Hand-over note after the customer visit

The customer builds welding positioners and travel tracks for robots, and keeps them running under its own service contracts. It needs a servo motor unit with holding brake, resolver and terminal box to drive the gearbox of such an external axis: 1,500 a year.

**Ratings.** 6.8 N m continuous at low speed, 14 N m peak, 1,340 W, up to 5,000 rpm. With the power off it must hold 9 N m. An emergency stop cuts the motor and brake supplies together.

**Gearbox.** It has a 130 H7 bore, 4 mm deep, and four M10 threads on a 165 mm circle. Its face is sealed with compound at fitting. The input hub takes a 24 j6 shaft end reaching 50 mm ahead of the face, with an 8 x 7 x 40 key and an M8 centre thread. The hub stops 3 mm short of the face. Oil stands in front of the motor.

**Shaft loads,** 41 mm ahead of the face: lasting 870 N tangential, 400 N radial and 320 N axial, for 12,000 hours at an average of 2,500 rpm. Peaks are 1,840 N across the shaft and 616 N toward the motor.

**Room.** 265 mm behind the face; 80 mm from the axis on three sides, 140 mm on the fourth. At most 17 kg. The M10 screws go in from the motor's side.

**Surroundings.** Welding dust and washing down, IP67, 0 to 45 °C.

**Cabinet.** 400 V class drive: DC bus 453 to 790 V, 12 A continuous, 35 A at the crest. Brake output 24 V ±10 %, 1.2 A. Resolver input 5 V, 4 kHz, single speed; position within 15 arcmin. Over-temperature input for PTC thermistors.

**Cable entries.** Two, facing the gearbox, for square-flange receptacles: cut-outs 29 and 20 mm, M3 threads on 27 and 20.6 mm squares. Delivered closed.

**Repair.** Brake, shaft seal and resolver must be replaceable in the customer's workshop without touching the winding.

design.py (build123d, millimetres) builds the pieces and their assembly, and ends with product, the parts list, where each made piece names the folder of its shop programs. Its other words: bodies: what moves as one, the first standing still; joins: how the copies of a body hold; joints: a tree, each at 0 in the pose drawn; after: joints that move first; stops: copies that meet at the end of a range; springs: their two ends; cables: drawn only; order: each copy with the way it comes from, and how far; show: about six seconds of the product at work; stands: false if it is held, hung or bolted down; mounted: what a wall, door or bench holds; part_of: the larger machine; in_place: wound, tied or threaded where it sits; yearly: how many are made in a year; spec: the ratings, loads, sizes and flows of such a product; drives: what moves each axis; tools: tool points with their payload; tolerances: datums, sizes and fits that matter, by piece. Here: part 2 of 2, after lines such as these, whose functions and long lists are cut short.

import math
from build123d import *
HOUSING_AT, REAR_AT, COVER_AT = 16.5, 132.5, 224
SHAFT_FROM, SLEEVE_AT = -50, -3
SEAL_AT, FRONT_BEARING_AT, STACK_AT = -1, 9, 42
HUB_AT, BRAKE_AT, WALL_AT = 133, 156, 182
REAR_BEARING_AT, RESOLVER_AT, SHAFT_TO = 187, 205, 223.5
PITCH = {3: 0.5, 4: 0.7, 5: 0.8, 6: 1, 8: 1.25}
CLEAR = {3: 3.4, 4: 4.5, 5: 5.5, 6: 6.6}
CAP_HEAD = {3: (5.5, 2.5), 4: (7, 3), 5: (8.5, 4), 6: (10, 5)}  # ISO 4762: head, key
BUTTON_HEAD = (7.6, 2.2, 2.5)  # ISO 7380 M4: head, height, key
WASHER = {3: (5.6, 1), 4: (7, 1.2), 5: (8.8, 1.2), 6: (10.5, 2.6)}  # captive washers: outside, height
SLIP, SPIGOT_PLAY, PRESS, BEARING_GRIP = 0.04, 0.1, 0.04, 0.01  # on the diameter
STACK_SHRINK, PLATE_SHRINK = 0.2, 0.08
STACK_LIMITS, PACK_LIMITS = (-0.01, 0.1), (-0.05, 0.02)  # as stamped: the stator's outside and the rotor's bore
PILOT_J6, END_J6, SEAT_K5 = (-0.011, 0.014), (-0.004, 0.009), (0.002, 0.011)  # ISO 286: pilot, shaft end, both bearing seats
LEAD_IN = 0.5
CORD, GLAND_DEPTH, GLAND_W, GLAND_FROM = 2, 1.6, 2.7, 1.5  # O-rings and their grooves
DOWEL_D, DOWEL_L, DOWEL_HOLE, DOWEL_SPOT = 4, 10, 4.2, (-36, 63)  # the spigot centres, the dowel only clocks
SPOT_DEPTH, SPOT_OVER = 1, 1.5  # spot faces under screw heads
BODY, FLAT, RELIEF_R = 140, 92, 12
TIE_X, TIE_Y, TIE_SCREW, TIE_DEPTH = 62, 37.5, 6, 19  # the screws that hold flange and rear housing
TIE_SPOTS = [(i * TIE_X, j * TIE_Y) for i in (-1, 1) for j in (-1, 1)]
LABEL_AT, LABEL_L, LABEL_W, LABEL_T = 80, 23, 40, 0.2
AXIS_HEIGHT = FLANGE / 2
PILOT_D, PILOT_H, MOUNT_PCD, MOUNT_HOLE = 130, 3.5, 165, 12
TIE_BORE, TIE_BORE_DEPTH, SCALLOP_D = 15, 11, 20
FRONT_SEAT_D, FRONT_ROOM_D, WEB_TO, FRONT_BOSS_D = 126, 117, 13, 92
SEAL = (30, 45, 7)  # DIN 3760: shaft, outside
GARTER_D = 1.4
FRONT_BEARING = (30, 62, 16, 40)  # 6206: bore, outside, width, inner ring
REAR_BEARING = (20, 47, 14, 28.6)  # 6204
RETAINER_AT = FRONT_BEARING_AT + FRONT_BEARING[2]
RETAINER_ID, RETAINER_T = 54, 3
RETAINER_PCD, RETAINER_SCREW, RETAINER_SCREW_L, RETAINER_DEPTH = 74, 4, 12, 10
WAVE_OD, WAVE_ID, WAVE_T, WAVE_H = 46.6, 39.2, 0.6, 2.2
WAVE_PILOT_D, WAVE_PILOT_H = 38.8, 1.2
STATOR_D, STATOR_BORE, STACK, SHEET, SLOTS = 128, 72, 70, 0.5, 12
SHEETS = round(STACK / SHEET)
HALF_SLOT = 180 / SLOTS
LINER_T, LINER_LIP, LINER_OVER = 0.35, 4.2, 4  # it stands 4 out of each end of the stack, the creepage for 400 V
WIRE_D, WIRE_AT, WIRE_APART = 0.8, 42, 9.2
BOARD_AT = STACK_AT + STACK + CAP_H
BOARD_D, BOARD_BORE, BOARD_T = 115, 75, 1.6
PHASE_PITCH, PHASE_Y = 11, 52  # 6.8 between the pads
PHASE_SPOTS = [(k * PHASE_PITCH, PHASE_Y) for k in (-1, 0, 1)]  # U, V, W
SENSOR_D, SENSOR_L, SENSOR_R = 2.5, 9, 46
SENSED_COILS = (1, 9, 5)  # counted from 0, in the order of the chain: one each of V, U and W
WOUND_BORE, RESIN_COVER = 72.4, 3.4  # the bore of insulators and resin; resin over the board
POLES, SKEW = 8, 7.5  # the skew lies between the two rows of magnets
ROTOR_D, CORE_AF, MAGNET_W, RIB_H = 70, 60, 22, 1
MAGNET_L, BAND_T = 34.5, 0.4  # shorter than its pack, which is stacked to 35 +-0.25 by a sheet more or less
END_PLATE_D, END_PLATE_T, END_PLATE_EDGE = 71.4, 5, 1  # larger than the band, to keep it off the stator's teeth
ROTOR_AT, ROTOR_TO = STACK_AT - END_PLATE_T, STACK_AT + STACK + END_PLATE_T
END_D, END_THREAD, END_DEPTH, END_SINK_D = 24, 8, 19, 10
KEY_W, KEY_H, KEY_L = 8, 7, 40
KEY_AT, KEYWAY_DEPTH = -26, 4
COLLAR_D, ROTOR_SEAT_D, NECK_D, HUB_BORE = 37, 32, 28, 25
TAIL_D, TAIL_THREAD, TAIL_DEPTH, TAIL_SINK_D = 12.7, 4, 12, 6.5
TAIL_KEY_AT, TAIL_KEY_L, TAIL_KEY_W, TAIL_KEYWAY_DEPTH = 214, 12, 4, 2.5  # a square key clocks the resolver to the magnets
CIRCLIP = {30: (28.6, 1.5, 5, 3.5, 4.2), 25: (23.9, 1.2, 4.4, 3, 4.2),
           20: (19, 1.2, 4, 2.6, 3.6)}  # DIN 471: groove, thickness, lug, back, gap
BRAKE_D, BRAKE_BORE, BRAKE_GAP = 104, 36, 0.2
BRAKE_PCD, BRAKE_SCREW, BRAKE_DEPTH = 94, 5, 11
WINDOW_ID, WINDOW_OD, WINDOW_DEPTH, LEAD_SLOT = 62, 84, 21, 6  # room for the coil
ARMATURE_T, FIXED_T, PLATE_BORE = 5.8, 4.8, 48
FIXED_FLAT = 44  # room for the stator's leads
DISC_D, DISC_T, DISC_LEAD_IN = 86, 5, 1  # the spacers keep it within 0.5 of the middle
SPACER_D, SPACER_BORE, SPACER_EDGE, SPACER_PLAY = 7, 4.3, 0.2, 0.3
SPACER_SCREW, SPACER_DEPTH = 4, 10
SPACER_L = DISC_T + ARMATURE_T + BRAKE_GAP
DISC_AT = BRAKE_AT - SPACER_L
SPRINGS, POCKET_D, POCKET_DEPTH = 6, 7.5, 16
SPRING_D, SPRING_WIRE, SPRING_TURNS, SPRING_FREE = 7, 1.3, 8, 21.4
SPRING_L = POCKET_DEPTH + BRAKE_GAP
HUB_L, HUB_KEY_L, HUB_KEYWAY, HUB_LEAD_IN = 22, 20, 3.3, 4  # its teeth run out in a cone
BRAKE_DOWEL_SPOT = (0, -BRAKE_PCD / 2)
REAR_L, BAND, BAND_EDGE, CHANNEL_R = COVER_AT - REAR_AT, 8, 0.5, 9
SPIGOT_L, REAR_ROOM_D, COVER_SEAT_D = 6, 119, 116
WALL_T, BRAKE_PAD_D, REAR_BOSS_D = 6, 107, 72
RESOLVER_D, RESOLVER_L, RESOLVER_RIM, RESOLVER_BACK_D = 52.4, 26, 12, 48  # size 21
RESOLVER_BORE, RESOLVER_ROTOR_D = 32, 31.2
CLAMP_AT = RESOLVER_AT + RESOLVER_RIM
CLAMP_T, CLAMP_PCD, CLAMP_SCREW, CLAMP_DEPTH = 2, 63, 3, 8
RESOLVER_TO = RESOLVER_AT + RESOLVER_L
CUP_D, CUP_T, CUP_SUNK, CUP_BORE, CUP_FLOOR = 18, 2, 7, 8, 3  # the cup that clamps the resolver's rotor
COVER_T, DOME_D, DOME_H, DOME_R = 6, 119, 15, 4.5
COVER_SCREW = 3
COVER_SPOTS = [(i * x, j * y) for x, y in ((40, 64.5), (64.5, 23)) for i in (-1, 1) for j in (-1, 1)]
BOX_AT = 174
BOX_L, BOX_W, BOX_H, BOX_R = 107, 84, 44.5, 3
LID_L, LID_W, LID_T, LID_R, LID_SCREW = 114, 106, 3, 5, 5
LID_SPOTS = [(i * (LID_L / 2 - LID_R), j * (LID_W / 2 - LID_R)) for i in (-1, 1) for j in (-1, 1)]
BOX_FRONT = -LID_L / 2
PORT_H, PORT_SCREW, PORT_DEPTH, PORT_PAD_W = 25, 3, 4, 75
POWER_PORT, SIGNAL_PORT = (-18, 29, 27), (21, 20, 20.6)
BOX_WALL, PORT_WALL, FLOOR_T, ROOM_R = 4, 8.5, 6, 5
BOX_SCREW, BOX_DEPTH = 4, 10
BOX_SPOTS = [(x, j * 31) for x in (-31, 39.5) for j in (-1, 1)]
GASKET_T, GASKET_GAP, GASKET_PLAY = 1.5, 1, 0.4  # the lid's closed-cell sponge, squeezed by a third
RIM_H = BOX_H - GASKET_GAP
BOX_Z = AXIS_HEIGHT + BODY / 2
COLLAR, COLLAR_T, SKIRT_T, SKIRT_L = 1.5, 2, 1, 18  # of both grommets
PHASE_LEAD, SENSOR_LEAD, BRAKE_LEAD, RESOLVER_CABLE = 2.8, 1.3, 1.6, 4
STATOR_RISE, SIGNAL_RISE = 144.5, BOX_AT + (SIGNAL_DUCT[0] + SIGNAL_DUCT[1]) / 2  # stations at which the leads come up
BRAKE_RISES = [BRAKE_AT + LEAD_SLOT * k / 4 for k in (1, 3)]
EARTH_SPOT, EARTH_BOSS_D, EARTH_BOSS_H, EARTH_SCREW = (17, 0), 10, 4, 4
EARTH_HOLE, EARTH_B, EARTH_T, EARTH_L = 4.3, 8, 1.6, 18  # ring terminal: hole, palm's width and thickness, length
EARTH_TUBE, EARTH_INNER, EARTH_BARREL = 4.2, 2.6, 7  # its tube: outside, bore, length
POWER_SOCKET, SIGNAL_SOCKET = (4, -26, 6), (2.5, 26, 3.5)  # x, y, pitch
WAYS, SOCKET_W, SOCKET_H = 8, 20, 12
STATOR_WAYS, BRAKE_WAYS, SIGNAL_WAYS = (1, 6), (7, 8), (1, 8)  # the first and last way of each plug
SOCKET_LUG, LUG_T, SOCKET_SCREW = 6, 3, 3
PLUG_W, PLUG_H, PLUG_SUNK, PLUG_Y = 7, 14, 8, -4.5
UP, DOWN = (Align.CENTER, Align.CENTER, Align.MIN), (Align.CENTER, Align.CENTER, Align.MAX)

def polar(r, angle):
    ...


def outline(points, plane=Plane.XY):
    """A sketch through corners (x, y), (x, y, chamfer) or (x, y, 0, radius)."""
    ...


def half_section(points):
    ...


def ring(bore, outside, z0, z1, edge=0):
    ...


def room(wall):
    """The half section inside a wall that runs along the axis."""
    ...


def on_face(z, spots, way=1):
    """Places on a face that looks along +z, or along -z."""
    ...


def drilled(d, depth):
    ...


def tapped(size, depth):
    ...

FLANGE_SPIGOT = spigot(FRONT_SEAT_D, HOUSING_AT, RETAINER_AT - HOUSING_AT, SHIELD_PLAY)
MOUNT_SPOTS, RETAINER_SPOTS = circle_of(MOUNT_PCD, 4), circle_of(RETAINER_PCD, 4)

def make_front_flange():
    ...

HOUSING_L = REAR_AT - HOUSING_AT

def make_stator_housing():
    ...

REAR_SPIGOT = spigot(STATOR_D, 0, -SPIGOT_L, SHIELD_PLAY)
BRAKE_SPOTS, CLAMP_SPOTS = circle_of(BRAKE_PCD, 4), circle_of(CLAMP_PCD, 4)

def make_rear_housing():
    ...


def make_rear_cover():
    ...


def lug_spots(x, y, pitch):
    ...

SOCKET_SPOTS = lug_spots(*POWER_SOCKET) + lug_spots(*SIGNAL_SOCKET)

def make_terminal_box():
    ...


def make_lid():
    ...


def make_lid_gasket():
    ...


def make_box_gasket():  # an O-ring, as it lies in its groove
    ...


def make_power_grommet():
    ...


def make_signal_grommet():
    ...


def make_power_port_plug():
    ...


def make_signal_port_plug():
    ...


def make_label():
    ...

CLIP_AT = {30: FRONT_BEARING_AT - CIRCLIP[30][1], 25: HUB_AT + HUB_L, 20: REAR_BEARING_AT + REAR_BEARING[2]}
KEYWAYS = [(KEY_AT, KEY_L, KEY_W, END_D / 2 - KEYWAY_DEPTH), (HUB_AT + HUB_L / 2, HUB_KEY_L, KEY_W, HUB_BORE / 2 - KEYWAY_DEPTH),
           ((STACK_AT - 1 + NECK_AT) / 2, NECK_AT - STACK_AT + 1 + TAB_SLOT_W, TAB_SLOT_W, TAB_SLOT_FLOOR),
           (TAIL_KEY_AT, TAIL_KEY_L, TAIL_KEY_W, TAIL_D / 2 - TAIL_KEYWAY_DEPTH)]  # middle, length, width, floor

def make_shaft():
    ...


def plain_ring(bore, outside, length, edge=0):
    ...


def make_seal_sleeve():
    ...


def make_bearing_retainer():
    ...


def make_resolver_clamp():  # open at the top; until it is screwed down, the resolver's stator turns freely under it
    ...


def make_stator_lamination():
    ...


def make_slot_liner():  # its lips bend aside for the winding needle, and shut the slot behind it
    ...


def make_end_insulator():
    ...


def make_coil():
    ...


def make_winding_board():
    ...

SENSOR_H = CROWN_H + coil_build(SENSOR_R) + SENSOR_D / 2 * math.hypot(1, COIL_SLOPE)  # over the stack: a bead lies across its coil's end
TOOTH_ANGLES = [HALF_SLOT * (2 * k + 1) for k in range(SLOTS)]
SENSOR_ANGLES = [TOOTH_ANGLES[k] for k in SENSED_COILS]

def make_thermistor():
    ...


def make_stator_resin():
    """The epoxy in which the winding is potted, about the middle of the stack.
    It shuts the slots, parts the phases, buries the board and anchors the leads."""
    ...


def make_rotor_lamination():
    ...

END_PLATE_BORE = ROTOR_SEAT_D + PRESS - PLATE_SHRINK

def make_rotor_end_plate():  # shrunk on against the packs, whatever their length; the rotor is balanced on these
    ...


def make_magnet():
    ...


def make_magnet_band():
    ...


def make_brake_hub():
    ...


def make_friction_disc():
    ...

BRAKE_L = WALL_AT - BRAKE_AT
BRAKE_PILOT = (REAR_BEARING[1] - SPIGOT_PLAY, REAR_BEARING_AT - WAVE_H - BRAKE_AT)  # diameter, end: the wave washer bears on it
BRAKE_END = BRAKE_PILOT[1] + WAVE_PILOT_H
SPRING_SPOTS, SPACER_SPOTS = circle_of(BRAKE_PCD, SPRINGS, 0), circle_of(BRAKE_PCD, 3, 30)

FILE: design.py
def make_brake_body():
    with BuildPart() as body:
        revolve(half_section([(BRAKE_BORE / 2, 0, LEAD_IN), (BRAKE_D / 2, 0, LEAD_IN), (BRAKE_D / 2, BRAKE_L, LEAD_IN),
                              (BRAKE_PILOT[0] / 2, BRAKE_L), (BRAKE_PILOT[0] / 2, BRAKE_PILOT[1], LEAD_IN),
                              (WAVE_PILOT_D / 2, BRAKE_PILOT[1]), (WAVE_PILOT_D / 2, BRAKE_END, LEAD_IN),
                              (BRAKE_BORE / 2, BRAKE_END)]), Axis.Z)
        revolve(ring(WINDOW_ID, WINDOW_OD, 0, WINDOW_DEPTH), Axis.Z, mode=Mode.SUBTRACT)
        with Locations((0, BRAKE_PCD / 2, 0)):
            Box(LEAD_SLOT, BRAKE_D - WINDOW_OD, LEAD_SLOT, align=UP, mode=Mode.SUBTRACT)
        with on_face(0, SPRING_SPOTS, -1):
            drilled(POCKET_D, POCKET_DEPTH)
        with on_face(0, SPACER_SPOTS, -1):
            tapped(SPACER_SCREW, SPACER_DEPTH)
        with on_face(BRAKE_L, BRAKE_SPOTS):
            tapped(BRAKE_SCREW, BRAKE_DEPTH)
        with on_face(BRAKE_L, [BRAKE_DOWEL_SPOT]):
            drilled(DOWEL_D, DOWEL_L / 2)
    return body.part


def make_brake_coil():
    return plain_ring(WINDOW_ID + 0.2, WINDOW_OD - 0.2, WINDOW_DEPTH - 1, LEAD_IN)


def make_armature():
    with BuildPart() as armature:
        with BuildSketch():
            Circle(BRAKE_D / 2)
            Circle(PLATE_BORE / 2, mode=Mode.SUBTRACT)
            with PolarLocations(BRAKE_PCD / 2 + SPACER_D / 2, len(SPACER_SPOTS), 30):
                SlotCenterToCenter(SPACER_D, SPACER_D + SPACER_PLAY, mode=Mode.SUBTRACT)  # notches ride on the spacers
        extrude(amount=ARMATURE_T)
    return armature.part


def make_fixed_plate():
    with BuildPart() as plate:
        with BuildSketch():
            Circle(BRAKE_D / 2)
            Circle(PLATE_BORE / 2, mode=Mode.SUBTRACT)
            with Locations((0, FIXED_FLAT)):
                Rectangle(BRAKE_D, BRAKE_D, align=(Align.CENTER, Align.MIN), mode=Mode.SUBTRACT)
            with Locations(*SPACER_SPOTS):
                Circle(CLEAR[SPACER_SCREW] / 2, mode=Mode.SUBTRACT)
        extrude(amount=FIXED_T)
    return plate.part


def make_brake_spacer():
    with BuildPart() as spacer:
        revolve(half_section([(SPACER_BORE / 2, 0), (SPACER_D / 2, 0, SPACER_EDGE), (SPACER_D / 2, SPACER_L, SPACER_EDGE),
                              (SPACER_BORE / 2, SPACER_L)]), Axis.Z)
    return spacer.part


def make_brake_spring():
    return plain_ring(SPRING_D - 2 * SPRING_WIRE, SPRING_D, SPRING_L)


def ball_track(bore, outside, width, play=0):
    with BuildSketch(Plane.XZ) as sketch:
        with Locations(((bore + outside) / 4, width / 2)):
            Circle(0.15 * (outside - bore) + play)
    return sketch.sketch


def make_inner_ring(bore, outside, width, shoulder):
    with BuildPart() as inner:
        revolve(half_section([(bore / 2, 0, 0.6), (shoulder / 2, 0), (shoulder / 2, width), (bore / 2, width, 0.6)]), Axis.Z)
        revolve(ball_track(bore, outside, width, 0.02), Axis.Z, mode=Mode.SUBTRACT)
    return inner.part


def make_outer_ring(bore, outside, width, shoulder):  # with its row of balls and its seals
    land = outside + bore - shoulder
    with BuildPart() as outer:
        revolve(half_section([(land / 2, 0), (outside / 2, 0, 0.6), (outside / 2, width, 0.6), (land / 2, width)]), Axis.Z)
        revolve(ball_track(bore, outside, width), Axis.Z)
        for z in (0.3, width - 1.3):
            revolve(ring(shoulder + 0.1, land, z, z + 1), Axis.Z)
    return outer.part


def make_shaft_seal():
    r, h, w = SEAL[0] / 2, (SEAL[1] - SEAL[0]) / 2, SEAL[2]
    case = [(0.93, 0), (1, 0.1), (1, 0.9), (0.93, 1), (0.76, 1), (0.72, 0.95), (0.72, 0.28)]
    lip = [(0.3, 0.28), (0.25, 0.42), (0.3, 0.56), (0.3, 0.76), (0.36, 0.8), (0.36, 0.88), (0.3, 0.95), (0.23, 0.95), (0, 0.72),
           (0.205, 0.28), (0.22, 0)]
    with BuildPart() as seal:  # its lip faces the gearbox's oil, along +z
        revolve(half_section([(r + a * h, b * w) for a, b in case] + [(r + a * w, b * w) for a, b in lip]), Axis.Z)
    return seal.part


def make_seal_spring():  # the garter spring behind the seal's lip; its coils aren't drawn
    with BuildPart() as spring:
        with Locations((0, 0, 0.66 * SEAL[2])):
            Torus(SEAL[0] / 2 + 0.3 * SEAL[2] + GARTER_D / 2, GARTER_D / 2)
    return spring.part


def make_o_ring(seat_d):
    with BuildPart() as o_ring:
        Torus((seat_d - CORD) / 2, CORD / 2)
    return o_ring.part


def make_wave_washer():
    wave = (WAVE_H - WAVE_T) / 2
    rim = lambda d: Edge.make_spline([(*polar(d / 2, a), wave + polar(wave, 3 * a)[0]) for a in range(0, 360, 10)], periodic=True)
    with BuildPart() as washer:
        extrude(Face.make_surface_from_curves(rim(WAVE_ID), rim(WAVE_OD)), amount=WAVE_T, dir=(0, 0, 1))
    return washer.part


def make_circlip(d):
    groove, thickness, lug, back, gap = CIRCLIP[d]
    r, across = groove / 2, gap / 2 + 2
    with BuildPart() as clip:
        with BuildSketch():
            with Locations((0, 0.2 * back)):
                Circle(r + 0.8 * back)
            with Locations((0, -0.6 * r)):
                Rectangle(gap + 8, r + lug, align=(Align.CENTER, Align.MAX))
            Circle(r + lug, mode=Mode.INTERSECT)
            Circle(r, mode=Mode.SUBTRACT)
            Rectangle(gap, r + 2 * lug, align=(Align.CENTER, Align.MAX), mode=Mode.SUBTRACT)
            with Locations(*[(i * across, -math.sqrt((r + lug - 2) ** 2 - across**2)) for i in (-1, 1)]):
                Circle(1, mode=Mode.SUBTRACT)
        extrude(amount=thickness)
    return clip.part


def make_key(length, width=KEY_W, height=KEY_H):
    with BuildPart() as key:
        with BuildSketch():
            SlotOverall(length, width)
        extrude(amount=height)
        chamfer(key.edges().filter_by(Plane.XY), 0.3)
    return key.part


def make_resolver_stator():
    r, rim, back = RESOLVER_BORE / 2, RESOLVER_D / 2 - SLIP / 2, RESOLVER_BACK_D / 2
    with BuildPart() as stator:
        revolve(half_section([(r, 0), (rim, 0, LEAD_IN), (rim, RESOLVER_RIM), (back, RESOLVER_RIM), (back, RESOLVER_L, LEAD_IN),
                              (r, RESOLVER_L)]), Axis.Z)
    return stator.part


def make_resolver_rotor():
    with BuildPart() as rotor:
        revolve(ring(TAIL_D, RESOLVER_ROTOR_D, 0, RESOLVER_L, LEAD_IN), Axis.Z)
        Box(TAIL_KEY_W, KEYWAYS[3][3] + TAIL_KEY_W + 0.3, RESOLVER_L, align=(Align.CENTER, Align.MIN, Align.MIN), mode=Mode.SUBTRACT)
    return rotor.part


CUP_OUTSIDE = [(CUP_D / 2, CUP_T, LEAD_IN), (CUP_D / 2, 0), (TAIL_D / 2 - SPIGOT_PLAY, 0), (TAIL_D / 2 - SPIGOT_PLAY, -CUP_SUNK, LEAD_IN)]
CUP_SEAT = CUP_FLOOR - CUP_SUNK


def make_resolver_cup():
    with BuildPart() as cup:
        revolve(room(CUP_OUTSIDE), Axis.Z)
        with on_face(CUP_T, [(0, 0)]):
            drilled(CUP_BORE, CUP_T - CUP_SEAT)
            drilled(CLEAR[TAIL_THREAD], CUP_T + CUP_SUNK)
    return cup.part


def make_dowel():
    with BuildPart() as dowel:
        Cylinder(DOWEL_D / 2, DOWEL_L, align=UP)
        chamfer(dowel.edges().filter_by(GeomType.CIRCLE), 0.4)
    return dowel.part


def make_screw(size, length):
    """A socket cap screw with its captive washer. The origin is on the face that bears."""
    (head, key), (washer, under) = CAP_HEAD[size], WASHER[size]
    with BuildPart() as screw:
        revolve(room([(size / 2, under - length, 0.1 * size), (size / 2, 0), (washer / 2, 0), (washer / 2, under, 0.3)]), Axis.Z)
        revolve(room([(head / 2, under, 0.2), (head / 2, under + size, 0.1 * size)]), Axis.Z)
        with BuildSketch(Plane.XY.offset(under + size)):
            RegularPolygon(key / 2, 6, major_radius=False)
        extrude(amount=-0.55 * size, mode=Mode.SUBTRACT)
    return screw.part


def make_button_screw():
    (head, height, key), r = BUTTON_HEAD, RETAINER_SCREW / 2
    with BuildPart() as screw:
        revolve(room([(r, -RETAINER_SCREW_L, 0.4), (r, 0), (head / 2, 0), (head / 2, 0.3), (0.45 * head, 0.4 * height),
                      (0.2 * head, height)]), Axis.Z)
        with BuildSketch(Plane.XY.offset(height)):
            RegularPolygon(key / 2, 6, major_radius=False)
        extrude(amount=-0.6 * height, mode=Mode.SUBTRACT)
    return screw.part


def way_x(pitch, number):
    return (number - (WAYS + 1) / 2) * pitch


def plug_corners(pitch, ways, play=0):
    """One corner is cut off, so that the plug goes in one way only."""
    end, y = 0.4 * pitch + play, PLUG_W / 2 + play
    x0, x1 = way_x(pitch, ways[0]) - end, way_x(pitch, ways[1]) + end
    return [(x0, PLUG_Y - y, 2), (x1, PLUG_Y - y), (x1, PLUG_Y + y), (x0, PLUG_Y + y)]


def make_socket(pitch, *plugs):
    with BuildPart() as socket:
        Box(WAYS * pitch + 2, SOCKET_W, SOCKET_H, align=UP)
        Box(WAYS * pitch + 2 + 2 * SOCKET_LUG, SOCKET_LUG + 1, LUG_T, align=UP)
        with on_face(LUG_T, lug_spots(0, 0, pitch)):
            drilled(CLEAR[SOCKET_SCREW], LUG_T)
        for ways in plugs:
            extrude(outline(plug_corners(pitch, ways, 0.05), Plane.XY.offset(SOCKET_H)), PLUG_SUNK, dir=(0, 0, -1), mode=Mode.SUBTRACT)
        with Locations((0, SOCKET_W / 4, SOCKET_H)), GridLocations(pitch, 1, WAYS, 1):
            drilled(0.7 * pitch, SOCKET_H / 3)  # clamp screws for the field cable
        with Locations(Location((0, SOCKET_W / 2, SOCKET_H / 3), (-90, 0, 0))), GridLocations(pitch, 1, WAYS, 1):
            drilled(0.6 * pitch, SOCKET_W / 3)
    return socket.part


def make_plug(pitch, ways):
    with BuildPart() as plug:
        extrude(outline(plug_corners(pitch, ways), Plane.XY.offset(SOCKET_H - PLUG_SUNK)), PLUG_H, dir=(0, 0, 1))
        chamfer(plug.edges().group_by(Axis.Z)[0], LEAD_IN)
        with on_face(SOCKET_H - PLUG_SUNK + PLUG_H, [(way_x(pitch, number), PLUG_Y) for number in range(ways[0], ways[1] + 1)]):
            drilled(0.55 * pitch, 1)
    return plug.part


def make_earth_terminal():
    end = EARTH_L - EARTH_B / 2
    with BuildPart() as lug:
        with BuildSketch():
            Circle(EARTH_B / 2)
            with Locations((EARTH_B / 4, 0)):
                Rectangle(EARTH_B / 2 + 0.2, EARTH_B)
            Circle(EARTH_HOLE / 2, mode=Mode.SUBTRACT)
        extrude(amount=EARTH_T)
        with BuildSketch(Plane.YZ.offset(EARTH_B / 2)):  # the flat palm opens into the tube
            with Locations((0, EARTH_T / 2)):
                RectangleRounded(EARTH_B, EARTH_T, 0.2 * EARTH_T)
        with BuildSketch(Plane.YZ.offset(end - EARTH_BARREL)):
            with Locations((0, EARTH_TUBE / 2)):
                RectangleRounded(EARTH_TUBE, EARTH_TUBE, EARTH_TUBE / 2 - 0.02)  # as good as round
        loft()
        with BuildSketch(Plane.YZ.offset(end - EARTH_BARREL)):
            with Locations((0, EARTH_TUBE / 2)):
                Circle(EARTH_TUBE / 2)
        extrude(amount=EARTH_BARREL)
        with BuildSketch(Plane.YZ.offset(end)):
            with Locations((0, EARTH_TUBE / 2)):
                Circle(EARTH_INNER / 2)
        extrude(amount=-EARTH_BARREL, mode=Mode.SUBTRACT)
        with Locations((end - EARTH_BARREL + 1.3, 0, EARTH_TUBE)):
            Cylinder(0.8, EARTH_TUBE, mode=Mode.SUBTRACT)  # to see that the wire is home
    return lug.part


def at(station, spot=(0, 0), angle=0, forward=False):
    """The place of a piece that is built along z: at a station, turned about the shaft, or facing the shaft's end."""
    return Pos(0, 0, AXIS_HEIGHT) * Plane.YZ.location * Pos(*spot, station) * Rot(0, 0, angle) * Rot(0, 180 * forward, 0)


def in_box(spot=(0, 0), height=0, angle=0):
    return Pos(BOX_AT + spot[0], spot[1], BOX_Z + height) * Rot(0, 0, angle)


def on_key_seat(middle, length, width, floor):
    return Pos(middle, 0, AXIS_HEIGHT + floor)


# Screws: size, length
SCREWS = {"Housing screw": (TIE_SCREW, 25), "Spacer screw": (SPACER_SCREW, 25), "Brake screw": (BRAKE_SCREW, 16),
          "Resolver screw": (TAIL_THREAD, 14), "Clamp screw": (CLAMP_SCREW, 8), "Cover screw": (COVER_SCREW, 14),
          "Box screw": (BOX_SCREW, 14), "Socket screw": (SOCKET_SCREW, 8), "Earth screw": (EARTH_SCREW, 10), "Lid screw": (LID_SCREW, 12)}
MAGNET_PLACES = [(STACK_AT + STACK * (2 - row) / 4, row * SKEW / 2 + 360 * k / POLES) for row in (1, -1) for k in range(POLES)]
TIE_PLACES = [at(TIE_BORE_DEPTH, spot, forward=True) for spot in TIE_SPOTS] + [at(REAR_AT + BAND, spot) for spot in TIE_SPOTS]
DOWEL_PLACES = [at(station - DOWEL_L / 2, spot)
                for station, spot in ((HOUSING_AT, DOWEL_SPOT), (REAR_AT, DOWEL_SPOT), (WALL_AT, BRAKE_DOWEL_SPOT))]
GLAND_MIDDLE = GLAND_FROM + GLAND_W / 2

if __name__ == "__main__":
    screw = {name: make_screw(*size) for name, size in SCREWS.items()}
    stator_lamination, liner, insulator, coil = make_stator_lamination(), make_slot_liner(), make_end_insulator(), make_coil()
    rotor_lamination, magnet, end_plate = make_rotor_lamination(), make_magnet(), make_rotor_end_plate()
    spacer, spring, dowel = make_brake_spacer(), make_brake_spring(), make_dowel()
    button_screw, thermistor = make_button_screw(), make_thermistor()
    assembly = Compound(children=[
        at(0) * make_front_flange(),  # Front flange-1
        at(HOUSING_AT) * make_stator_housing(),  # Stator housing-1
        at(REAR_AT) * make_rear_housing(),  # Rear housing-1
        at(COVER_AT) * make_rear_cover(),  # Rear cover-1
        at(0) * make_shaft(),  # Shaft-1
        on_key_seat(*KEYWAYS[0]) * make_key(KEY_L),  # Shaft key-1
        at(SLEEVE_AT) * make_seal_sleeve(),  # Seal sleeve-1
        at(SEAL_AT + SEAL[2], forward=True) * make_shaft_seal(),  # Shaft seal-1
        at(SEAL_AT + SEAL[2], forward=True) * make_seal_spring(),  # Seal spring-1
        at(CLIP_AT[30]) * make_circlip(30),  # Front circlip-1
        at(FRONT_BEARING_AT) * make_inner_ring(*FRONT_BEARING),  # Front bearing inner ring-1
        at(FRONT_BEARING_AT) * make_outer_ring(*FRONT_BEARING),  # Front bearing outer ring-1
        at(RETAINER_AT) * make_bearing_retainer(),  # Bearing retainer-1
        *[at(RETAINER_AT + RETAINER_T, spot) * button_screw for spot in RETAINER_SPOTS],  # Retainer screw
        *[place * screw["Housing screw"] for place in TIE_PLACES],  # Housing screw
        *[place * dowel for place in DOWEL_PLACES],  # Dowel
        at(HOUSING_AT + GLAND_MIDDLE) * make_o_ring(FRONT_SEAT_D),  # Front O-ring-1
        at(REAR_AT - GLAND_MIDDLE) * make_o_ring(STATOR_D),  # Rear O-ring-1
        at(COVER_AT - GLAND_MIDDLE) * make_o_ring(COVER_SEAT_D),  # Cover O-ring-1
        *[at(STACK_AT + k * SHEET) * stator_lamination for k in range(SHEETS)],  # Stator lamination
        *[at(STACK_AT - LINER_OVER, angle=angle - HALF_SLOT) * liner for angle in TOOTH_ANGLES],  # Slot liner
        at(STACK_AT, forward=True) * insulator,  # End insulator-1
        at(STACK_AT + STACK) * insulator,  # End insulator-2
        *[at(STACK_AT + STACK / 2, angle=angle) * coil for angle in TOOTH_ANGLES],  # Coil
        *[at(STACK_AT + STACK + SENSOR_H, polar(SENSOR_R, angle), angle) * thermistor for angle in SENSOR_ANGLES],  # Thermistor
        at(BOARD_AT) * make_winding_board(),  # Winding board-1
        at(STACK_AT + STACK / 2) * make_stator_resin(),  # Stator resin-1
        *[at(station) * end_plate for station in (ROTOR_AT, STACK_AT + STACK)],  # Rotor end plate
        *[at(STACK_AT + (k + (k >= SHEETS / 2)) * SHEET, forward=k >= SHEETS / 2) * rotor_lamination for k in range(SHEETS)],  # Rotor lamination
        *[at(station, angle=angle) * magnet for station, angle in MAGNET_PLACES],  # Magnet
        at(STACK_AT + LEAD_IN) * make_magnet_band(),  # Magnet band-1
        on_key_seat(*KEYWAYS[1]) * make_key(HUB_KEY_L),  # Hub key-1
        at(HUB_AT, angle=90) * make_brake_hub(),  # Brake hub-1
        at(CLIP_AT[25]) * make_circlip(25),  # Hub circlip-1
        at(DISC_AT, angle=90) * make_friction_disc(),  # Friction disc-1
        at(DISC_AT - FIXED_T) * make_fixed_plate(),  # Fixed plate-1
        at(DISC_AT + DISC_T) * make_armature(),  # Armature-1
        at(BRAKE_AT) * make_brake_body(),  # Brake body-1
        at(BRAKE_AT + 1) * make_brake_coil(),  # Brake coil-1
        *[at(BRAKE_AT - BRAKE_GAP, spot) * spring for spot in SPRING_SPOTS],  # Brake spring
        *[at(DISC_AT, spot) * spacer for spot in SPACER_SPOTS],  # Brake spacer
        *[at(DISC_AT - FIXED_T, spot, forward=True) * screw["Spacer screw"] for spot in SPACER_SPOTS],  # Spacer screw
        *[at(WALL_AT + WALL_T - SPOT_DEPTH, spot) * screw["Brake screw"] for spot in BRAKE_SPOTS],  # Brake screw
        at(REAR_BEARING_AT - WAVE_H) * make_wave_washer(),  # Wave washer-1
        at(REAR_BEARING_AT) * make_inner_ring(*REAR_BEARING),  # Rear bearing inner ring-1
        at(REAR_BEARING_AT) * make_outer_ring(*REAR_BEARING),  # Rear bearing outer ring-1
        at(CLIP_AT[20]) * make_circlip(20),  # Rear circlip-1
        on_key_seat(*KEYWAYS[3]) * make_key(TAIL_KEY_L, TAIL_KEY_W, TAIL_KEY_W),  # Resolver key-1
        at(RESOLVER_AT) * make_resolver_rotor(),  # Resolver rotor-1
        at(RESOLVER_AT) * make_resolver_stator(),  # Resolver stator-1
        at(RESOLVER_TO) * make_resolver_cup(),  # Resolver cup-1
        at(RESOLVER_TO + CUP_SEAT) * screw["Resolver screw"],  # Resolver screw-1
        at(CLAMP_AT) * make_resolver_clamp(),  # Resolver clamp-1
        *[at(CLAMP_AT + CLAMP_T, spot) * screw["Clamp screw"] for spot in CLAMP_SPOTS],  # Clamp screw
        *[at(COVER_AT + COVER_T, spot) * screw["Cover screw"] for spot in COVER_SPOTS],  # Cover screw
        in_box(height=-GLAND_DEPTH / 2) * make_box_gasket(),  # Box gasket-1
        in_box() * make_terminal_box(),  # Terminal box-1
        *[in_box(spot, FLOOR_T - SPOT_DEPTH) * screw["Box screw"] for spot in BOX_SPOTS],  # Box screw
        in_box(height=FLOOR_T) * make_power_grommet(),  # Power grommet-1
        in_box(height=FLOOR_T) * make_signal_grommet(),  # Signal grommet-1
        in_box(POWER_SOCKET, FLOOR_T) * make_socket(POWER_SOCKET[2], STATOR_WAYS, BRAKE_WAYS),  # Power socket-1
        in_box(POWER_SOCKET, FLOOR_T) * make_plug(POWER_SOCKET[2], STATOR_WAYS),  # Power plug-1
        in_box(POWER_SOCKET, FLOOR_T) * make_plug(POWER_SOCKET[2], BRAKE_WAYS),  # Brake plug-1
        in_box(SIGNAL_SOCKET, FLOOR_T, 180) * make_socket(SIGNAL_SOCKET[2], SIGNAL_WAYS),  # Signal socket-1
        in_box(SIGNAL_SOCKET, FLOOR_T, 180) * make_plug(SIGNAL_SOCKET[2], SIGNAL_WAYS),  # Signal plug-1
        *[in_box(spot, FLOOR_T + LUG_T) * screw["Socket screw"] for spot in SOCKET_SPOTS],  # Socket screw
        in_box(EARTH_SPOT, FLOOR_T + EARTH_BOSS_H, 180) * make_earth_terminal(),  # Earth terminal-1
        in_box(EARTH_SPOT, FLOOR_T + EARTH_BOSS_H + EARTH_T) * screw["Earth screw"],  # Earth screw-1
        in_box((BOX_FRONT, POWER_PORT[0]), PORT_H) * Rot(0, -90, 0) * make_power_port_plug(),  # Power port plug-1
        in_box((BOX_FRONT, SIGNAL_PORT[0]), PORT_H) * Rot(0, -90, 0) * make_signal_port_plug(),  # Signal port plug-1
        in_box(height=RIM_H + (GASKET_GAP - GASKET_T) / 2) * make_lid_gasket(),  # Lid gasket-1
        in_box(height=BOX_H) * make_lid(),  # Lid-1
        *[in_box(spot, BOX_H + LID_T) * screw["Lid screw"] for spot in LID_SPOTS],  # Lid screw
        Pos(LABEL_AT, 0, AXIS_HEIGHT + BODY / 2) * make_label(),  # Label-1
    ])


def copies(name, count, first=1):
    return [f"{name}-{k}" for k in range(first, first + count)]


def made(name, material, finish, **more):
    return {name: {"folder": name.lower().replace(" ", "_"), "material": material, "finish": finish, **more}}


def bought(name, what, material, finish, grams=None, **more):
    return {name: {"bought": what, "material": material, "finish": finish, **({"grams": grams} if grams else {}), **more}}


def bought_screw(name, size, length):
    thread = {"male": True, "d": size, "pitch": PITCH[size], "from": [0, 0, 0], "to": [0, 0, WASHER[size][1] - length]}
    lock = " and locking patch" * (name not in ("Lid screw", "Earth screw"))
    return bought(name, f"socket cap screw M{size} x {length}, 8.8, with captive spring washer{lock}", "steel", "blackened steel",
                  threads=[thread])


def fits(*rounds):
    """Round faces about a piece's axis: diameter, place along the axis, and class or limits on the size as drawn."""
    return {"features": [{"at": [0, -d / 2, z], "size": size} for d, z, size in rounds]}


def spigot_lands(corners):
    return [(2 * r, (start + end) / 2, "h6") for (r, start), (_, end, *_) in (corners[:2], corners[-2:])]


def bearing_seat(bearing, station):
    bore, _, width, _ = bearing
    return bore + BEARING_GRIP, station + width / 2, [round(limit - BEARING_GRIP, 3) for limit in SEAT_K5]


def put(what, way, travel):
    return {"put": [what] if isinstance(what, str) else what, "from": way, "travel": travel}


def wound(what):
    return {"put": [what], "in_place": "wound"}


def group(name, *steps):
    return {"group": name, "steps": list(steps)}


def lead(d, finish, *points):
    return {"d": d, "finish": finish, "through": [["frame", list(point), list(way)] for point, way in points]}


def arch(x, y, end, radius, top):
    """The way of a lead that rises in the box at x, y, and comes down on its plug."""
    far = math.hypot(end[0] - x, end[1] - y)
    u, v = (end[0] - x) / far, (end[1] - y) / far
    z = BOX_Z + top
    return [((x, y, z - radius), UPWARD), ((x + u * radius, y + v * radius, z), (u, v, 0)),
            ((end[0] - u * radius, end[1] - v * radius, z), (u, v, 0)),
            ((end[0], end[1], z - radius), DOWNWARD), (end, DOWNWARD)]


def way_of(socket, number):
    """The mouth of a plug's way, counted from the front."""
    x, y, pitch = socket
    return BOX_AT + x + way_x(pitch, number), y + math.copysign(PLUG_Y, y), BOX_Z + FLOOR_T + SOCKET_H - PLUG_SUNK + PLUG_H


def phase_lead(finish, spot, number, top):
    """It leaves the board rearward, and turns up through the duct."""
    y, z = spot[0], AXIS_HEIGHT + spot[1]
    return lead(PHASE_LEAD, finish, ((BOARD_AT + BOARD_T, y, z), REARWARD), ((STATOR_RISE - PHASE_BEND, y, z), REARWARD),
                ((STATOR_RISE, y, z + PHASE_BEND), UPWARD), *arch(STATOR_RISE, y, way_of(POWER_SOCKET, number), PHASE_BEND, top))


def over_coils(start, end):
    """The way of a thermistor's lead round the ends of the coils, from one angle to another."""
    steps = math.ceil(abs(end - start) / 30)
    angles = [start + (end - start) * k / steps for k in range(steps + 1)]
    return [((STACK_AT + STACK + SENSOR_H, y, AXIS_HEIGHT + z), (0, *polar(1, angle + math.copysign(90, end - start))))
            for angle in angles for y, z in [polar(SENSOR_R, angle)]]

def sensor_lead(angle, side, number):
    """It runs from an end of the chain to the top, through the board, and up between the phases."""
    y, z, rise_y = side * SENSOR_LEAD / 2, AXIS_HEIGHT + SENSOR_R, side * PHASE_PITCH / 2
    return lead(SENSOR_LEAD, "blue rubber", *over_coils(angle + side * SENSOR_HALF, 90 - side * SENSOR_HALF),
                ((STACK_AT + STACK + SENSOR_H + SENSOR_BEND, y, z), REARWARD), ((BOARD_AT + BOARD_T + RESIN_COVER, y, z), REARWARD),
                ((STATOR_RISE, rise_y, BOX_Z + FLOOR_T - SKIRT_L), UPWARD),
                *arch(STATOR_RISE, rise_y, way_of(POWER_SOCKET, number), SENSOR_BEND, 42))


def brake_lead(finish, rise, number, top):
    return lead(BRAKE_LEAD, finish, ((rise, 0, AXIS_HEIGHT + WINDOW_OD / 2 - 0.1), UPWARD),
                *arch(rise, 0, way_of(POWER_SOCKET, number), BRAKE_BEND, top))


PHASE_BEND, SENSOR_BEND, BRAKE_BEND, CABLE_BEND = 9, 4, 6, 12
SENSOR_HALF = math.degrees(SENSOR_L / 2 / SENSOR_R)
REARWARD, FORWARD, UPWARD, DOWNWARD = [1, 0, 0], [-1, 0, 0], [0, 0, 1], [0, 0, -1]
BLACK = "#1c1c20 paint"
STATOR_SHEETS, ROTOR_SHEETS, MAGNETS = copies("Stator lamination", SHEETS), copies("Rotor lamination", SHEETS), copies("Magnet", 2 * POLES)
LINERS, COILS = copies("Slot liner", SLOTS), copies("Coil", SLOTS)
BRAKE_SPRINGS, SPACERS = copies("Brake spring", SPRINGS), copies("Brake spacer", len(SPACER_SPOTS))
FRONT_RINGS, REAR_RINGS = [[f"{end} bearing {side} ring-1" for side in ("inner", "outer")] for end in ("Front", "Rear")]
THERMISTORS, PACKS = copies("Thermistor", len(SENSED_COILS)), (ROTOR_SHEETS[:SHEETS // 2], ROTOR_SHEETS[SHEETS // 2:])
RESOLVER_EXIT = (RESOLVER_TO - 3, 0, AXIS_HEIGHT + RESOLVER_BACK_D / 2)

product = {
    "name": "Robot servo motor unit, 6.8 N m, with brake and resolver",
    "yearly": 1500,
    "pieces": {
        **made("Front flange", "aluminium A356", "aluminium"),
        **made("Stator housing", "aluminium 6063-T6", BLACK),
        **made("Rear housing", "aluminium A356", BLACK),
        **made("Rear cover", "aluminium A356", BLACK),
        **made("Terminal box", "aluminium A356", BLACK),
        **made("Lid", "aluminium 5052-H32", BLACK),
        **made("Lid gasket", "foam", "black rubber"),
        **made("Power grommet", "rubber NBR", "black rubber"),
        **made("Signal grommet", "rubber NBR", "black rubber"),
        **made("Power port plug", "rubber NBR", "black rubber"),
        **made("Signal port plug", "rubber NBR", "black rubber"),
        **made("Label", "PET", "white plastic"),
        **made("Shaft", "alloy steel 42CrMo4", "bright steel"),
        **made("Seal sleeve", "bearing steel 100Cr6", "bronze"),  # no coat: the steel has a brown tempering colour
        **made("Bearing retainer", "mild steel S235", "zinc steel"),
        **made("Stator lamination", "electrical steel M400-50A", "steel"),
        **made("Slot liner", "PET", "#efe6c8 plastic"),
        **made("End insulator", "PPS-GF40", "#6b5a42 plastic"),
        **made("Winding board", "FR4", "green"),
        **made("Rotor lamination", "electrical steel M400-50A", "steel"),
        **made("Rotor end plate", "aluminium 6061-T6", "aluminium"),
        **made("Brake body", "mild steel S235", "zinc steel"),
        **made("Armature", "steel C45", "steel"),
        **made("Fixed plate", "steel C45", "steel"),
        **made("Friction disc", "bakelite", "#5a4632 plastic"),
        **made("Brake hub", "steel C45", "blackened steel"),
        **made("Brake spacer", "free-cutting steel 11SMnPb30", "zinc steel"),
        **made("Brake spring", "spring steel", "steel"),
        **made("Resolver clamp", "mild steel S235", "zinc steel"),
        **made("Resolver cup", "free-cutting steel 11SMnPb30", "zinc steel"),
        # The stator's wire and the tape are bought on the reel and wound in place; a coil is the room that its turns take
        **bought("Coil", f"enamelled copper winding wire {WIRE_D} mm, class 180, 88 turns", "copper", "copper", 79),
        **bought("Brake coil", "brake coil 24 V 21.5 W, 960 turns of 0.425 mm enamelled copper wire, potted", "copper", "copper", 295),
        **bought("Magnet", f"neodymium loaf magnet N38UH, {MAGNET_W} x 5 x {MAGNET_L}", "neodymium", "nickel", 26),
        **bought("Magnet band", "glass-fibre banding tape, resin-bonded, 0.4 thick", "glass fibre", "#d8c890 plastic", 12),
        **bought("Thermistor", "PTC thermistor 155 C, sleeved, one of a DIN 44082 triplet", "ceramic", "blue plastic", 0.15),
        **bought("Stator resin", "epoxy potting resin, class F, cast under vacuum", "epoxy", "#3a2a20 plastic", 205),
        **bought("Resolver stator", "brushless resolver size 21, single speed, 5 V 4 kHz, 10 arcmin, keyed", "steel", "steel", 190),
        **bought("Resolver rotor", "brushless resolver size 21, single speed, 5 V 4 kHz, 10 arcmin, keyed", "steel", "copper", 95),
        **bought("Front bearing inner ring", "ball bearing 6206-2RS C3, 30 x 62 x 16", "bearing steel", "bright steel", 60),
        **bought("Front bearing outer ring", "ball bearing 6206-2RS C3, 30 x 62 x 16", "bearing steel", "bright steel", 140),
        **bought("Rear bearing inner ring", "ball bearing 6204-2RS C3, 20 x 47 x 14", "bearing steel", "bright steel", 33),
        **bought("Rear bearing outer ring", "ball bearing 6204-2RS C3, 20 x 47 x 14", "bearing steel", "bright steel", 73),
        **bought("Wave washer", "wave spring washer for bearing 6204, 46.6 x 39.2 x 0.6, 90 N", "spring steel", "bright steel", 2.3,
                 flexible=True),
        **bought("Shaft seal", "rotary shaft seal 30 x 45 x 7, type A, FKM", "rubber FKM", "black rubber", 12),
        **bought("Seal spring", "rotary shaft seal 30 x 45 x 7, type A, FKM", "stainless steel 304", "bright steel", 0.6, flexible=True),
        **bought("Box gasket", f"O-ring 94 x {CORD}, NBR 70, laid in an oblong groove", "rubber NBR", "black rubber"),
        **{name: {"bought": f"ORING {d - 2 * CORD}x{CORD}", "material": "rubber NBR", "finish": "black rubber"}
           for name, d in (("Front O-ring", FRONT_SEAT_D), ("Rear O-ring", STATOR_D), ("Cover O-ring", COVER_SEAT_D))},
        **{name: {"bought": f"shaft circlip DIN 471 {d} x {CIRCLIP[d][1]}", "material": "spring steel", "finish": "blackened spring steel"}
           for name, d in (("Front circlip", 30), ("Hub circlip", 25), ("Rear circlip", 20))},
        **bought("Shaft key", f"parallel key DIN6885 A {KEY_W} x {KEY_H} x {KEY_L}, steel C45", "steel C45", "bright steel"),
        **bought("Hub key", f"parallel key DIN6885 A {KEY_W} x {KEY_H} x {HUB_KEY_L}, steel C45", "steel C45", "bright steel"),
        **bought("Resolver key", f"parallel key DIN6885 A {TAIL_KEY_W} x {TAIL_KEY_W} x {TAIL_KEY_L}, steel C45", "steel C45",
                 "bright steel"),
        "Retainer screw": {"bought": f"ISO7380 M{RETAINER_SCREW}x{RETAINER_SCREW_L}"},  # set with threadlocker
        "Dowel": {"bought": f"ISO2338 {DOWEL_D}x{DOWEL_L}"},
        **bought("Power socket", "keyed socket with screw terminals, 8 poles, 6 mm pitch, 630 V 32 A", "PA6", "grey plastic", 38),
        **bought("Power plug", "keyed latching crimp plug, 6 poles, 6 mm pitch, 630 V 32 A", "PA6", "white plastic", 10.5),
        **bought("Brake plug", "keyed latching crimp plug, 2 poles, 6 mm pitch, 630 V 32 A", "PA6", "white plastic", 3.5),
        **bought("Signal socket", "keyed socket with screw terminals, 8 poles, 3.5 mm pitch, 160 V 8 A", "PA6", "green plastic", 14),
        **bought("Signal plug", "keyed latching crimp plug, 8 poles, 3.5 mm pitch, 160 V 8 A", "PA6", "white plastic", 5),
        **bought("Earth terminal", "bare ring terminal 2.5 mm2, M4", "copper, tinned", "tin", 1.2),
        **{name: piece for screw_name, size in SCREWS.items() for name, piece in bought_screw(screw_name, *size).items()},
    },
    "bodies": {
        "frame": ["Front flange-1"],
        "rotor": ["Shaft-1", "Shaft key-1", "Seal sleeve-1", "Front circlip-1", FRONT_RINGS[0], *copies("Rotor end plate", 2),
                  *ROTOR_SHEETS, *MAGNETS, "Magnet band-1", "Hub key-1", "Brake hub-1", "Hub circlip-1",
                  "Friction disc-1",  # it also slides on its spline, by half the brake's gap
                  REAR_RINGS[0], "Rear circlip-1", "Resolver key-1", "Resolver rotor-1", "Resolver cup-1", "Resolver screw-1"],
        "armature": ["Armature-1"],
    },
    "joins": [
        *[[a, b, "glue"] for pack in (STATOR_SHEETS, *PACKS) for a, b in zip(pack, pack[1:])],  # bonding varnish on the sheets
        *[[sheet, "Stator housing-1", "press"] for sheet in STATOR_SHEETS],  # the shrink fit
        *[[sheet, "Shaft-1", "press"] for pack in PACKS for sheet in (pack[0], pack[-1])],
        # The resin bonds all that touches in the wound stator; one face of each piece is listed
        ["End insulator-1", STATOR_SHEETS[0], "glue"], ["End insulator-2", STATOR_SHEETS[-1], "glue"],
        *[[liner, coil, "glue"] for liner, coil in zip(LINERS, COILS)],
        *[[coil, "End insulator-2", "glue"] for coil in COILS],
        *[[coil, "Winding board-1", "solder"] for coil in COILS],
        *[[thermistor, COILS[k], "glue"] for thermistor, k in zip(THERMISTORS, SENSED_COILS)],
        *[["Stator resin-1", piece, "glue"] for piece in (*COILS, "Winding board-1")],
        # A magnet is bonded with heat-cured epoxy to half the stack
        *[[magnet, ROTOR_SHEETS[SHEETS // 4 + SHEETS // 2 * (k >= POLES)], "glue"] for k, magnet in enumerate(MAGNETS)],
        *[["Magnet band-1", magnet, "glue"] for magnet in MAGNETS],
        *[[piece, "Shaft-1", "press"] for piece in (*copies("Rotor end plate", 2), "Seal sleeve-1", FRONT_RINGS[0], REAR_RINGS[0])],
        *[[clip, "Shaft-1", "snap"] for clip in ("Front circlip-1", "Hub circlip-1", "Rear circlip-1")],
        # Keys (in P9), dowels (m6 in N7) and seal (in H8) are tight by their tolerances, and drawn at nominal size
        *[[key, "Shaft-1", "press"] for key in ("Shaft key-1", "Resolver key-1")],
        *[[dowel, "Stator housing-1", "press"] for dowel in copies("Dowel", 2)], ["Dowel-3", "Brake body-1", "press"],
        ["Shaft seal-1", "Front flange-1", "press"],
        ["Brake coil-1", "Brake body-1", "glue"], ["Label-1", "Stator housing-1", "glue"],
        *[[f"{circuit} {piece}-1", "Terminal box-1", "snap"] for circuit in ("Power", "Signal") for piece in ("port plug", "grommet")],
        # The plugs latch in their sockets; the latches aren't drawn
        *[[plug, "Power socket-1", "press"] for plug in ("Power plug-1", "Brake plug-1")], ["Signal plug-1", "Signal socket-1", "press"],
    ],
    "tolerances": {
        "Front flange": fits((PILOT_D, -PILOT_H / 2, PILOT_J6), *spigot_lands(FLANGE_SPIGOT)),
        "Stator housing": fits((FRONT_SEAT_D, SPIGOT_L, "H7"), (STATOR_D, HOUSING_L / 2, "H7")),
        "Rear housing": fits(*spigot_lands(REAR_SPIGOT)),
        "Stator lamination": fits((STATOR_D + STACK_SHRINK, SHEET / 2, STACK_LIMITS)),
        "Rotor lamination": fits((ROTOR_SEAT_D, SHEET / 2, PACK_LIMITS)),
        "Rotor end plate": fits((END_PLATE_BORE, END_PLATE_T / 2, "JS7")),
        "Shaft": fits((END_D, KEY_AT, END_J6), bearing_seat(FRONT_BEARING, FRONT_BEARING_AT), bearing_seat(REAR_BEARING, REAR_BEARING_AT)),
    },
    "joints": [
        # The brake's coil draws the armature back; the springs close it.
        {"name": "brake", "type": "slide", "on": "frame", "moves": "armature", "at": [DISC_AT + DISC_T, 0, AXIS_HEIGHT], "axis": REARWARD,
         "range": [0, BRAKE_GAP]},
        {"name": "shaft", "type": "hinge", "on": "frame", "moves": "rotor", "at": [0, 0, AXIS_HEIGHT], "axis": REARWARD,
         "after": {"brake": BRAKE_GAP}},
    ],
    "stops": [{"joint": "brake", "at": 0, "between": ["Armature-1", "Friction disc-1"]},
              {"joint": "brake", "at": BRAKE_GAP, "between": ["Armature-1", "Brake body-1"]}],
    "springs": [{"copy": spring, "from": ["frame", [BRAKE_AT + POCKET_DEPTH, y, AXIS_HEIGHT + z]],
                 "to": ["armature", [BRAKE_AT - BRAKE_GAP, y, AXIS_HEIGHT + z]]} for spring, (y, z) in zip(BRAKE_SPRINGS, SPRING_SPOTS)],
    "drives": [{"joint": "shaft", "by": [STATOR_SHEETS[SHEETS // 4], "Magnet-1"], "rated": 6.8, "peak": 14, "speed": 30000, "brake": True}],
    # A motor has no payload; this is the shaft's rated radial load of 400 N
    "tools": [{"on": "Shaft-1", "at": [KEY_AT, 0, AXIS_HEIGHT], "payload_kg": 41}],
    # Supply, all from the controller's cabinet, by field cables that enter through the two ports:
    #   drive, three phases from a bus of 453 to 790 V DC, 9 A rated, 30.5 A peak: power ways 1 to 3, 2.5 mm2, to the winding board
    #   earth, 2.5 mm2: the field cable's conductor is crimped in the ring terminal and bolted straight to the box, through no plug;
    #     housings and lid are earthed through the box's bare seat and lands. Power way 4 stays empty, between phases and thermistors
    #   drive's temperature input, 5 V, 1 mA: power ways 5 and 6, to three thermistors in series, one on a coil of each phase
    #   brake output, 24 V DC, 0.9 A: power ways 7 and 8, 0.5 mm2, by the brake's own plug to the brake coil
    #   measurement board, 5 V at 4 kHz, 50 mA: signal ways 1 to 6 and the shield on 7, three twisted pairs, to the resolver
    # The drive is fused in the cabinet, and limits the winding's current.
    # The stop button, in the cabinet, cuts the drive and the 24 V, and the springs close the brake.
    "cables": [
        *[phase_lead(f"{colour} rubber", spot, k + 1, 35 + 2 * k)
          for k, (colour, spot) in enumerate(zip(("yellow", "green", "red"), PHASE_SPOTS))],
        sensor_lead(SENSOR_ANGLES[0], 1, 6), sensor_lead(SENSOR_ANGLES[-1], -1, 5),
        *[lead(SENSOR_LEAD, "blue rubber", *over_coils(angle - SENSOR_HALF, angle - 360 / len(SENSOR_ANGLES) + SENSOR_HALF))
          for angle in SENSOR_ANGLES[:-1]],
        brake_lead("red rubber", BRAKE_RISES[0], 7, 37), brake_lead("black rubber", BRAKE_RISES[1], 8, 39),
        lead(RESOLVER_CABLE, "grey rubber", (RESOLVER_EXIT, UPWARD), ((RESOLVER_EXIT[0], 0, RESOLVER_EXIT[2] + 5), UPWARD),
             (((RESOLVER_EXIT[0] + SIGNAL_RISE) / 2, 0, AXIS_HEIGHT + 43.5), (-0.9, 0, 0.4)),
             ((SIGNAL_RISE, 0, BOX_Z + FLOOR_T - SKIRT_L), UPWARD), *arch(SIGNAL_RISE, 0, way_of(SIGNAL_SOCKET, 4.5), CABLE_BEND, 39)),
    ],
    "order": [
        # Each pack is stacked to height on a keyed mandrel and baked, and goes on the shaft as one piece; the rear one is turned over.
        *[group(name, *[put(sheet, REARWARD, 5) for sheet in pack]) for name, pack in zip(("front pack", "rear pack"), PACKS)],
        # The motor is built on its shaft. For each press fit the shaft's far end stands on the anvil, so that no ball takes the force.
        put("Shaft-1", UPWARD, 10), put("Rotor end plate-1", REARWARD, 200),
        put("@front pack", REARWARD, 195), put("@rear pack", REARWARD, 160),
        *[put(magnet, [0, *polar(1, angle)], 10) for magnet, (_, angle) in zip(MAGNETS, MAGNET_PLACES)],
        put("Rotor end plate-2", REARWARD, 125), wound("Magnet band-1"),
        put("Hub key-1", UPWARD, 10), put("Brake hub-1", REARWARD, 100), put("Hub circlip-1", REARWARD, 80),
        group("front", put("Front flange-1", UPWARD, 10), put("Front O-ring-1", REARWARD, 10),
              put(FRONT_RINGS, REARWARD, 20), put("Bearing retainer-1", REARWARD, 10), put(copies("Retainer screw", 4), REARWARD, 15)),
        # The rotor stands on the shoulder of its rear bearing, in a hollow anvil; a tube pushes the inner ring through the seal's bore.
        put("@front", FORWARD, 85),
        put("Front circlip-1", FORWARD, 65), put("Seal sleeve-1", FORWARD, 60),
        # The stator's sheets are stacked on four pins and baked. Its leads are soldered in with their plug on, and then it is potted.
        group("stator", group("wound stack", *[put(sheet, REARWARD, 5) for sheet in STATOR_SHEETS], put(LINERS, REARWARD, 80),
                              put("End insulator-1", FORWARD, 10), put("End insulator-2", REARWARD, 10),
                              *[wound(coil) for coil in COILS], put(THERMISTORS, REARWARD, 10), put("Winding board-1", REARWARD, 10),
                              {"put": ["Stator resin-1"], "in_place": "poured"}),
              put("Stator housing-1", UPWARD, 10), put("@wound stack", REARWARD, 110),  # into the hot housing, leads toward the top flat
              put("Dowel-1", FORWARD, 10), put("Dowel-2", REARWARD, 10)),
        put("@stator", REARWARD, 230),  # on a guided slide, with the shaft held between centres against the magnets' pull
        put(copies("Housing screw", 4), FORWARD, 30),
        # The disc is centred on a dummy hub while the plate is screwed down; then gap and torque are gauged.
        group("brake", put("Brake body-1", UPWARD, 10), put("Dowel-3", REARWARD, 10), put("Brake coil-1", FORWARD, 25),
              put(BRAKE_SPRINGS, FORWARD, 20), put("Armature-1", FORWARD, 10), put(SPACERS, FORWARD, 15),
              put("Friction disc-1", FORWARD, 10), put("Fixed plate-1", FORWARD, 10), put(copies("Spacer screw", 3), FORWARD, 30)),
        # It goes on shut, and in full view: it is turned until the disc slides on the hub, and then until its leads are on top.
        put("@brake", REARWARD, 95),
        # The rear bearing is pressed on by its inner ring, with the shaft's end on the anvil and the flange clear of it.
        put("Wave washer-1", REARWARD, 45), put(REAR_RINGS, REARWARD, 45), put("Rear circlip-1", REARWARD, 30),
        group("rear", put("Rear housing-1", UPWARD, 10), put("Rear O-ring-1", FORWARD, 10)),
        # The plugs of stator and brake go up the duct of the empty housing. The bearing centres it for the last 19 mm.
        put("@rear", REARWARD, 115),
        put(copies("Housing screw", 4, 5), REARWARD, 110), put(copies("Brake screw", 4), REARWARD, 55),
        put("Resolver key-1", UPWARD, 10),
        put(["Resolver rotor-1", "Resolver stator-1"], REARWARD, 35), put("Resolver cup-1", REARWARD, 10),
        put("Resolver screw-1", REARWARD, 20), put("Resolver clamp-1", REARWARD, 20),
        # With the brake lifted, direct current from U to V locks the rotor. The resolver's stator is turned to an offset of
        # +90 +-0.5 degrees, and clamped; of the rotor's four rests, take the one that leaves the cable nearest the top.
        put(copies("Clamp screw", 4), REARWARD, 20),
        group("cover", put("Rear cover-1", UPWARD, 10), put("Cover O-ring-1", FORWARD, 10)),
        put("@cover", REARWARD, 20), put(copies("Cover screw", 8), REARWARD, 20),
        put(["Shaft seal-1", "Seal spring-1"], FORWARD, 60),
        put("Box gasket-1", UPWARD, 10), put("Terminal box-1", UPWARD, 10), put(copies("Box screw", 4), UPWARD, 60),
        put(["Power grommet-1", "Signal grommet-1"], UPWARD, 65),  # each is opened at its slit and laid round its leads
        put(["Power socket-1", "Signal socket-1"], UPWARD, 45), put(copies("Socket screw", 4), UPWARD, 50),
        put("Earth terminal-1", UPWARD, 40), put("Earth screw-1", UPWARD, 50),
        put(["Power plug-1", "Brake plug-1", "Signal plug-1"], UPWARD, 40), put(["Power port plug-1", "Signal port plug-1"], FORWARD, 15),
        put("Lid gasket-1", UPWARD, 10), put("Lid-1", UPWARD, 10), put(copies("Lid screw", 4), UPWARD, 15),
        put("Label-1", UPWARD, 5), put("Shaft key-1", UPWARD, 10),
    ],
    "show": [{"move": {"brake": BRAKE_GAP}, "seconds": 0.4}, {"move": {"shaft": 720}, "seconds": 2.4},
             {"move": {"shaft": 450}, "seconds": 1.2}, {"move": {"shaft": 1080}, "seconds": 1.8}, {"move": {"brake": 0}, "seconds": 0.4}],
    "stands": False,
    "mounted": ["Front flange-1"],
    "part_of": "robot positioner or travel track",
    "spec": {"grams": 14150, "volts": 400, "watts": 1340, "ip": 67, "mates": [["Front flange-1", "PCD 165"]],
             "loads": [{"on": "Shaft-1", "newtons": 1840, "way": DOWNWARD, "at": [-41, 0, AXIS_HEIGHT]},
                       {"on": "Shaft-1", "newtons": 616, "way": REARWARD, "at": [SHAFT_FROM, 0, AXIS_HEIGHT]},
                       {"joint": "shaft", "newton_metres": 14}]},
}
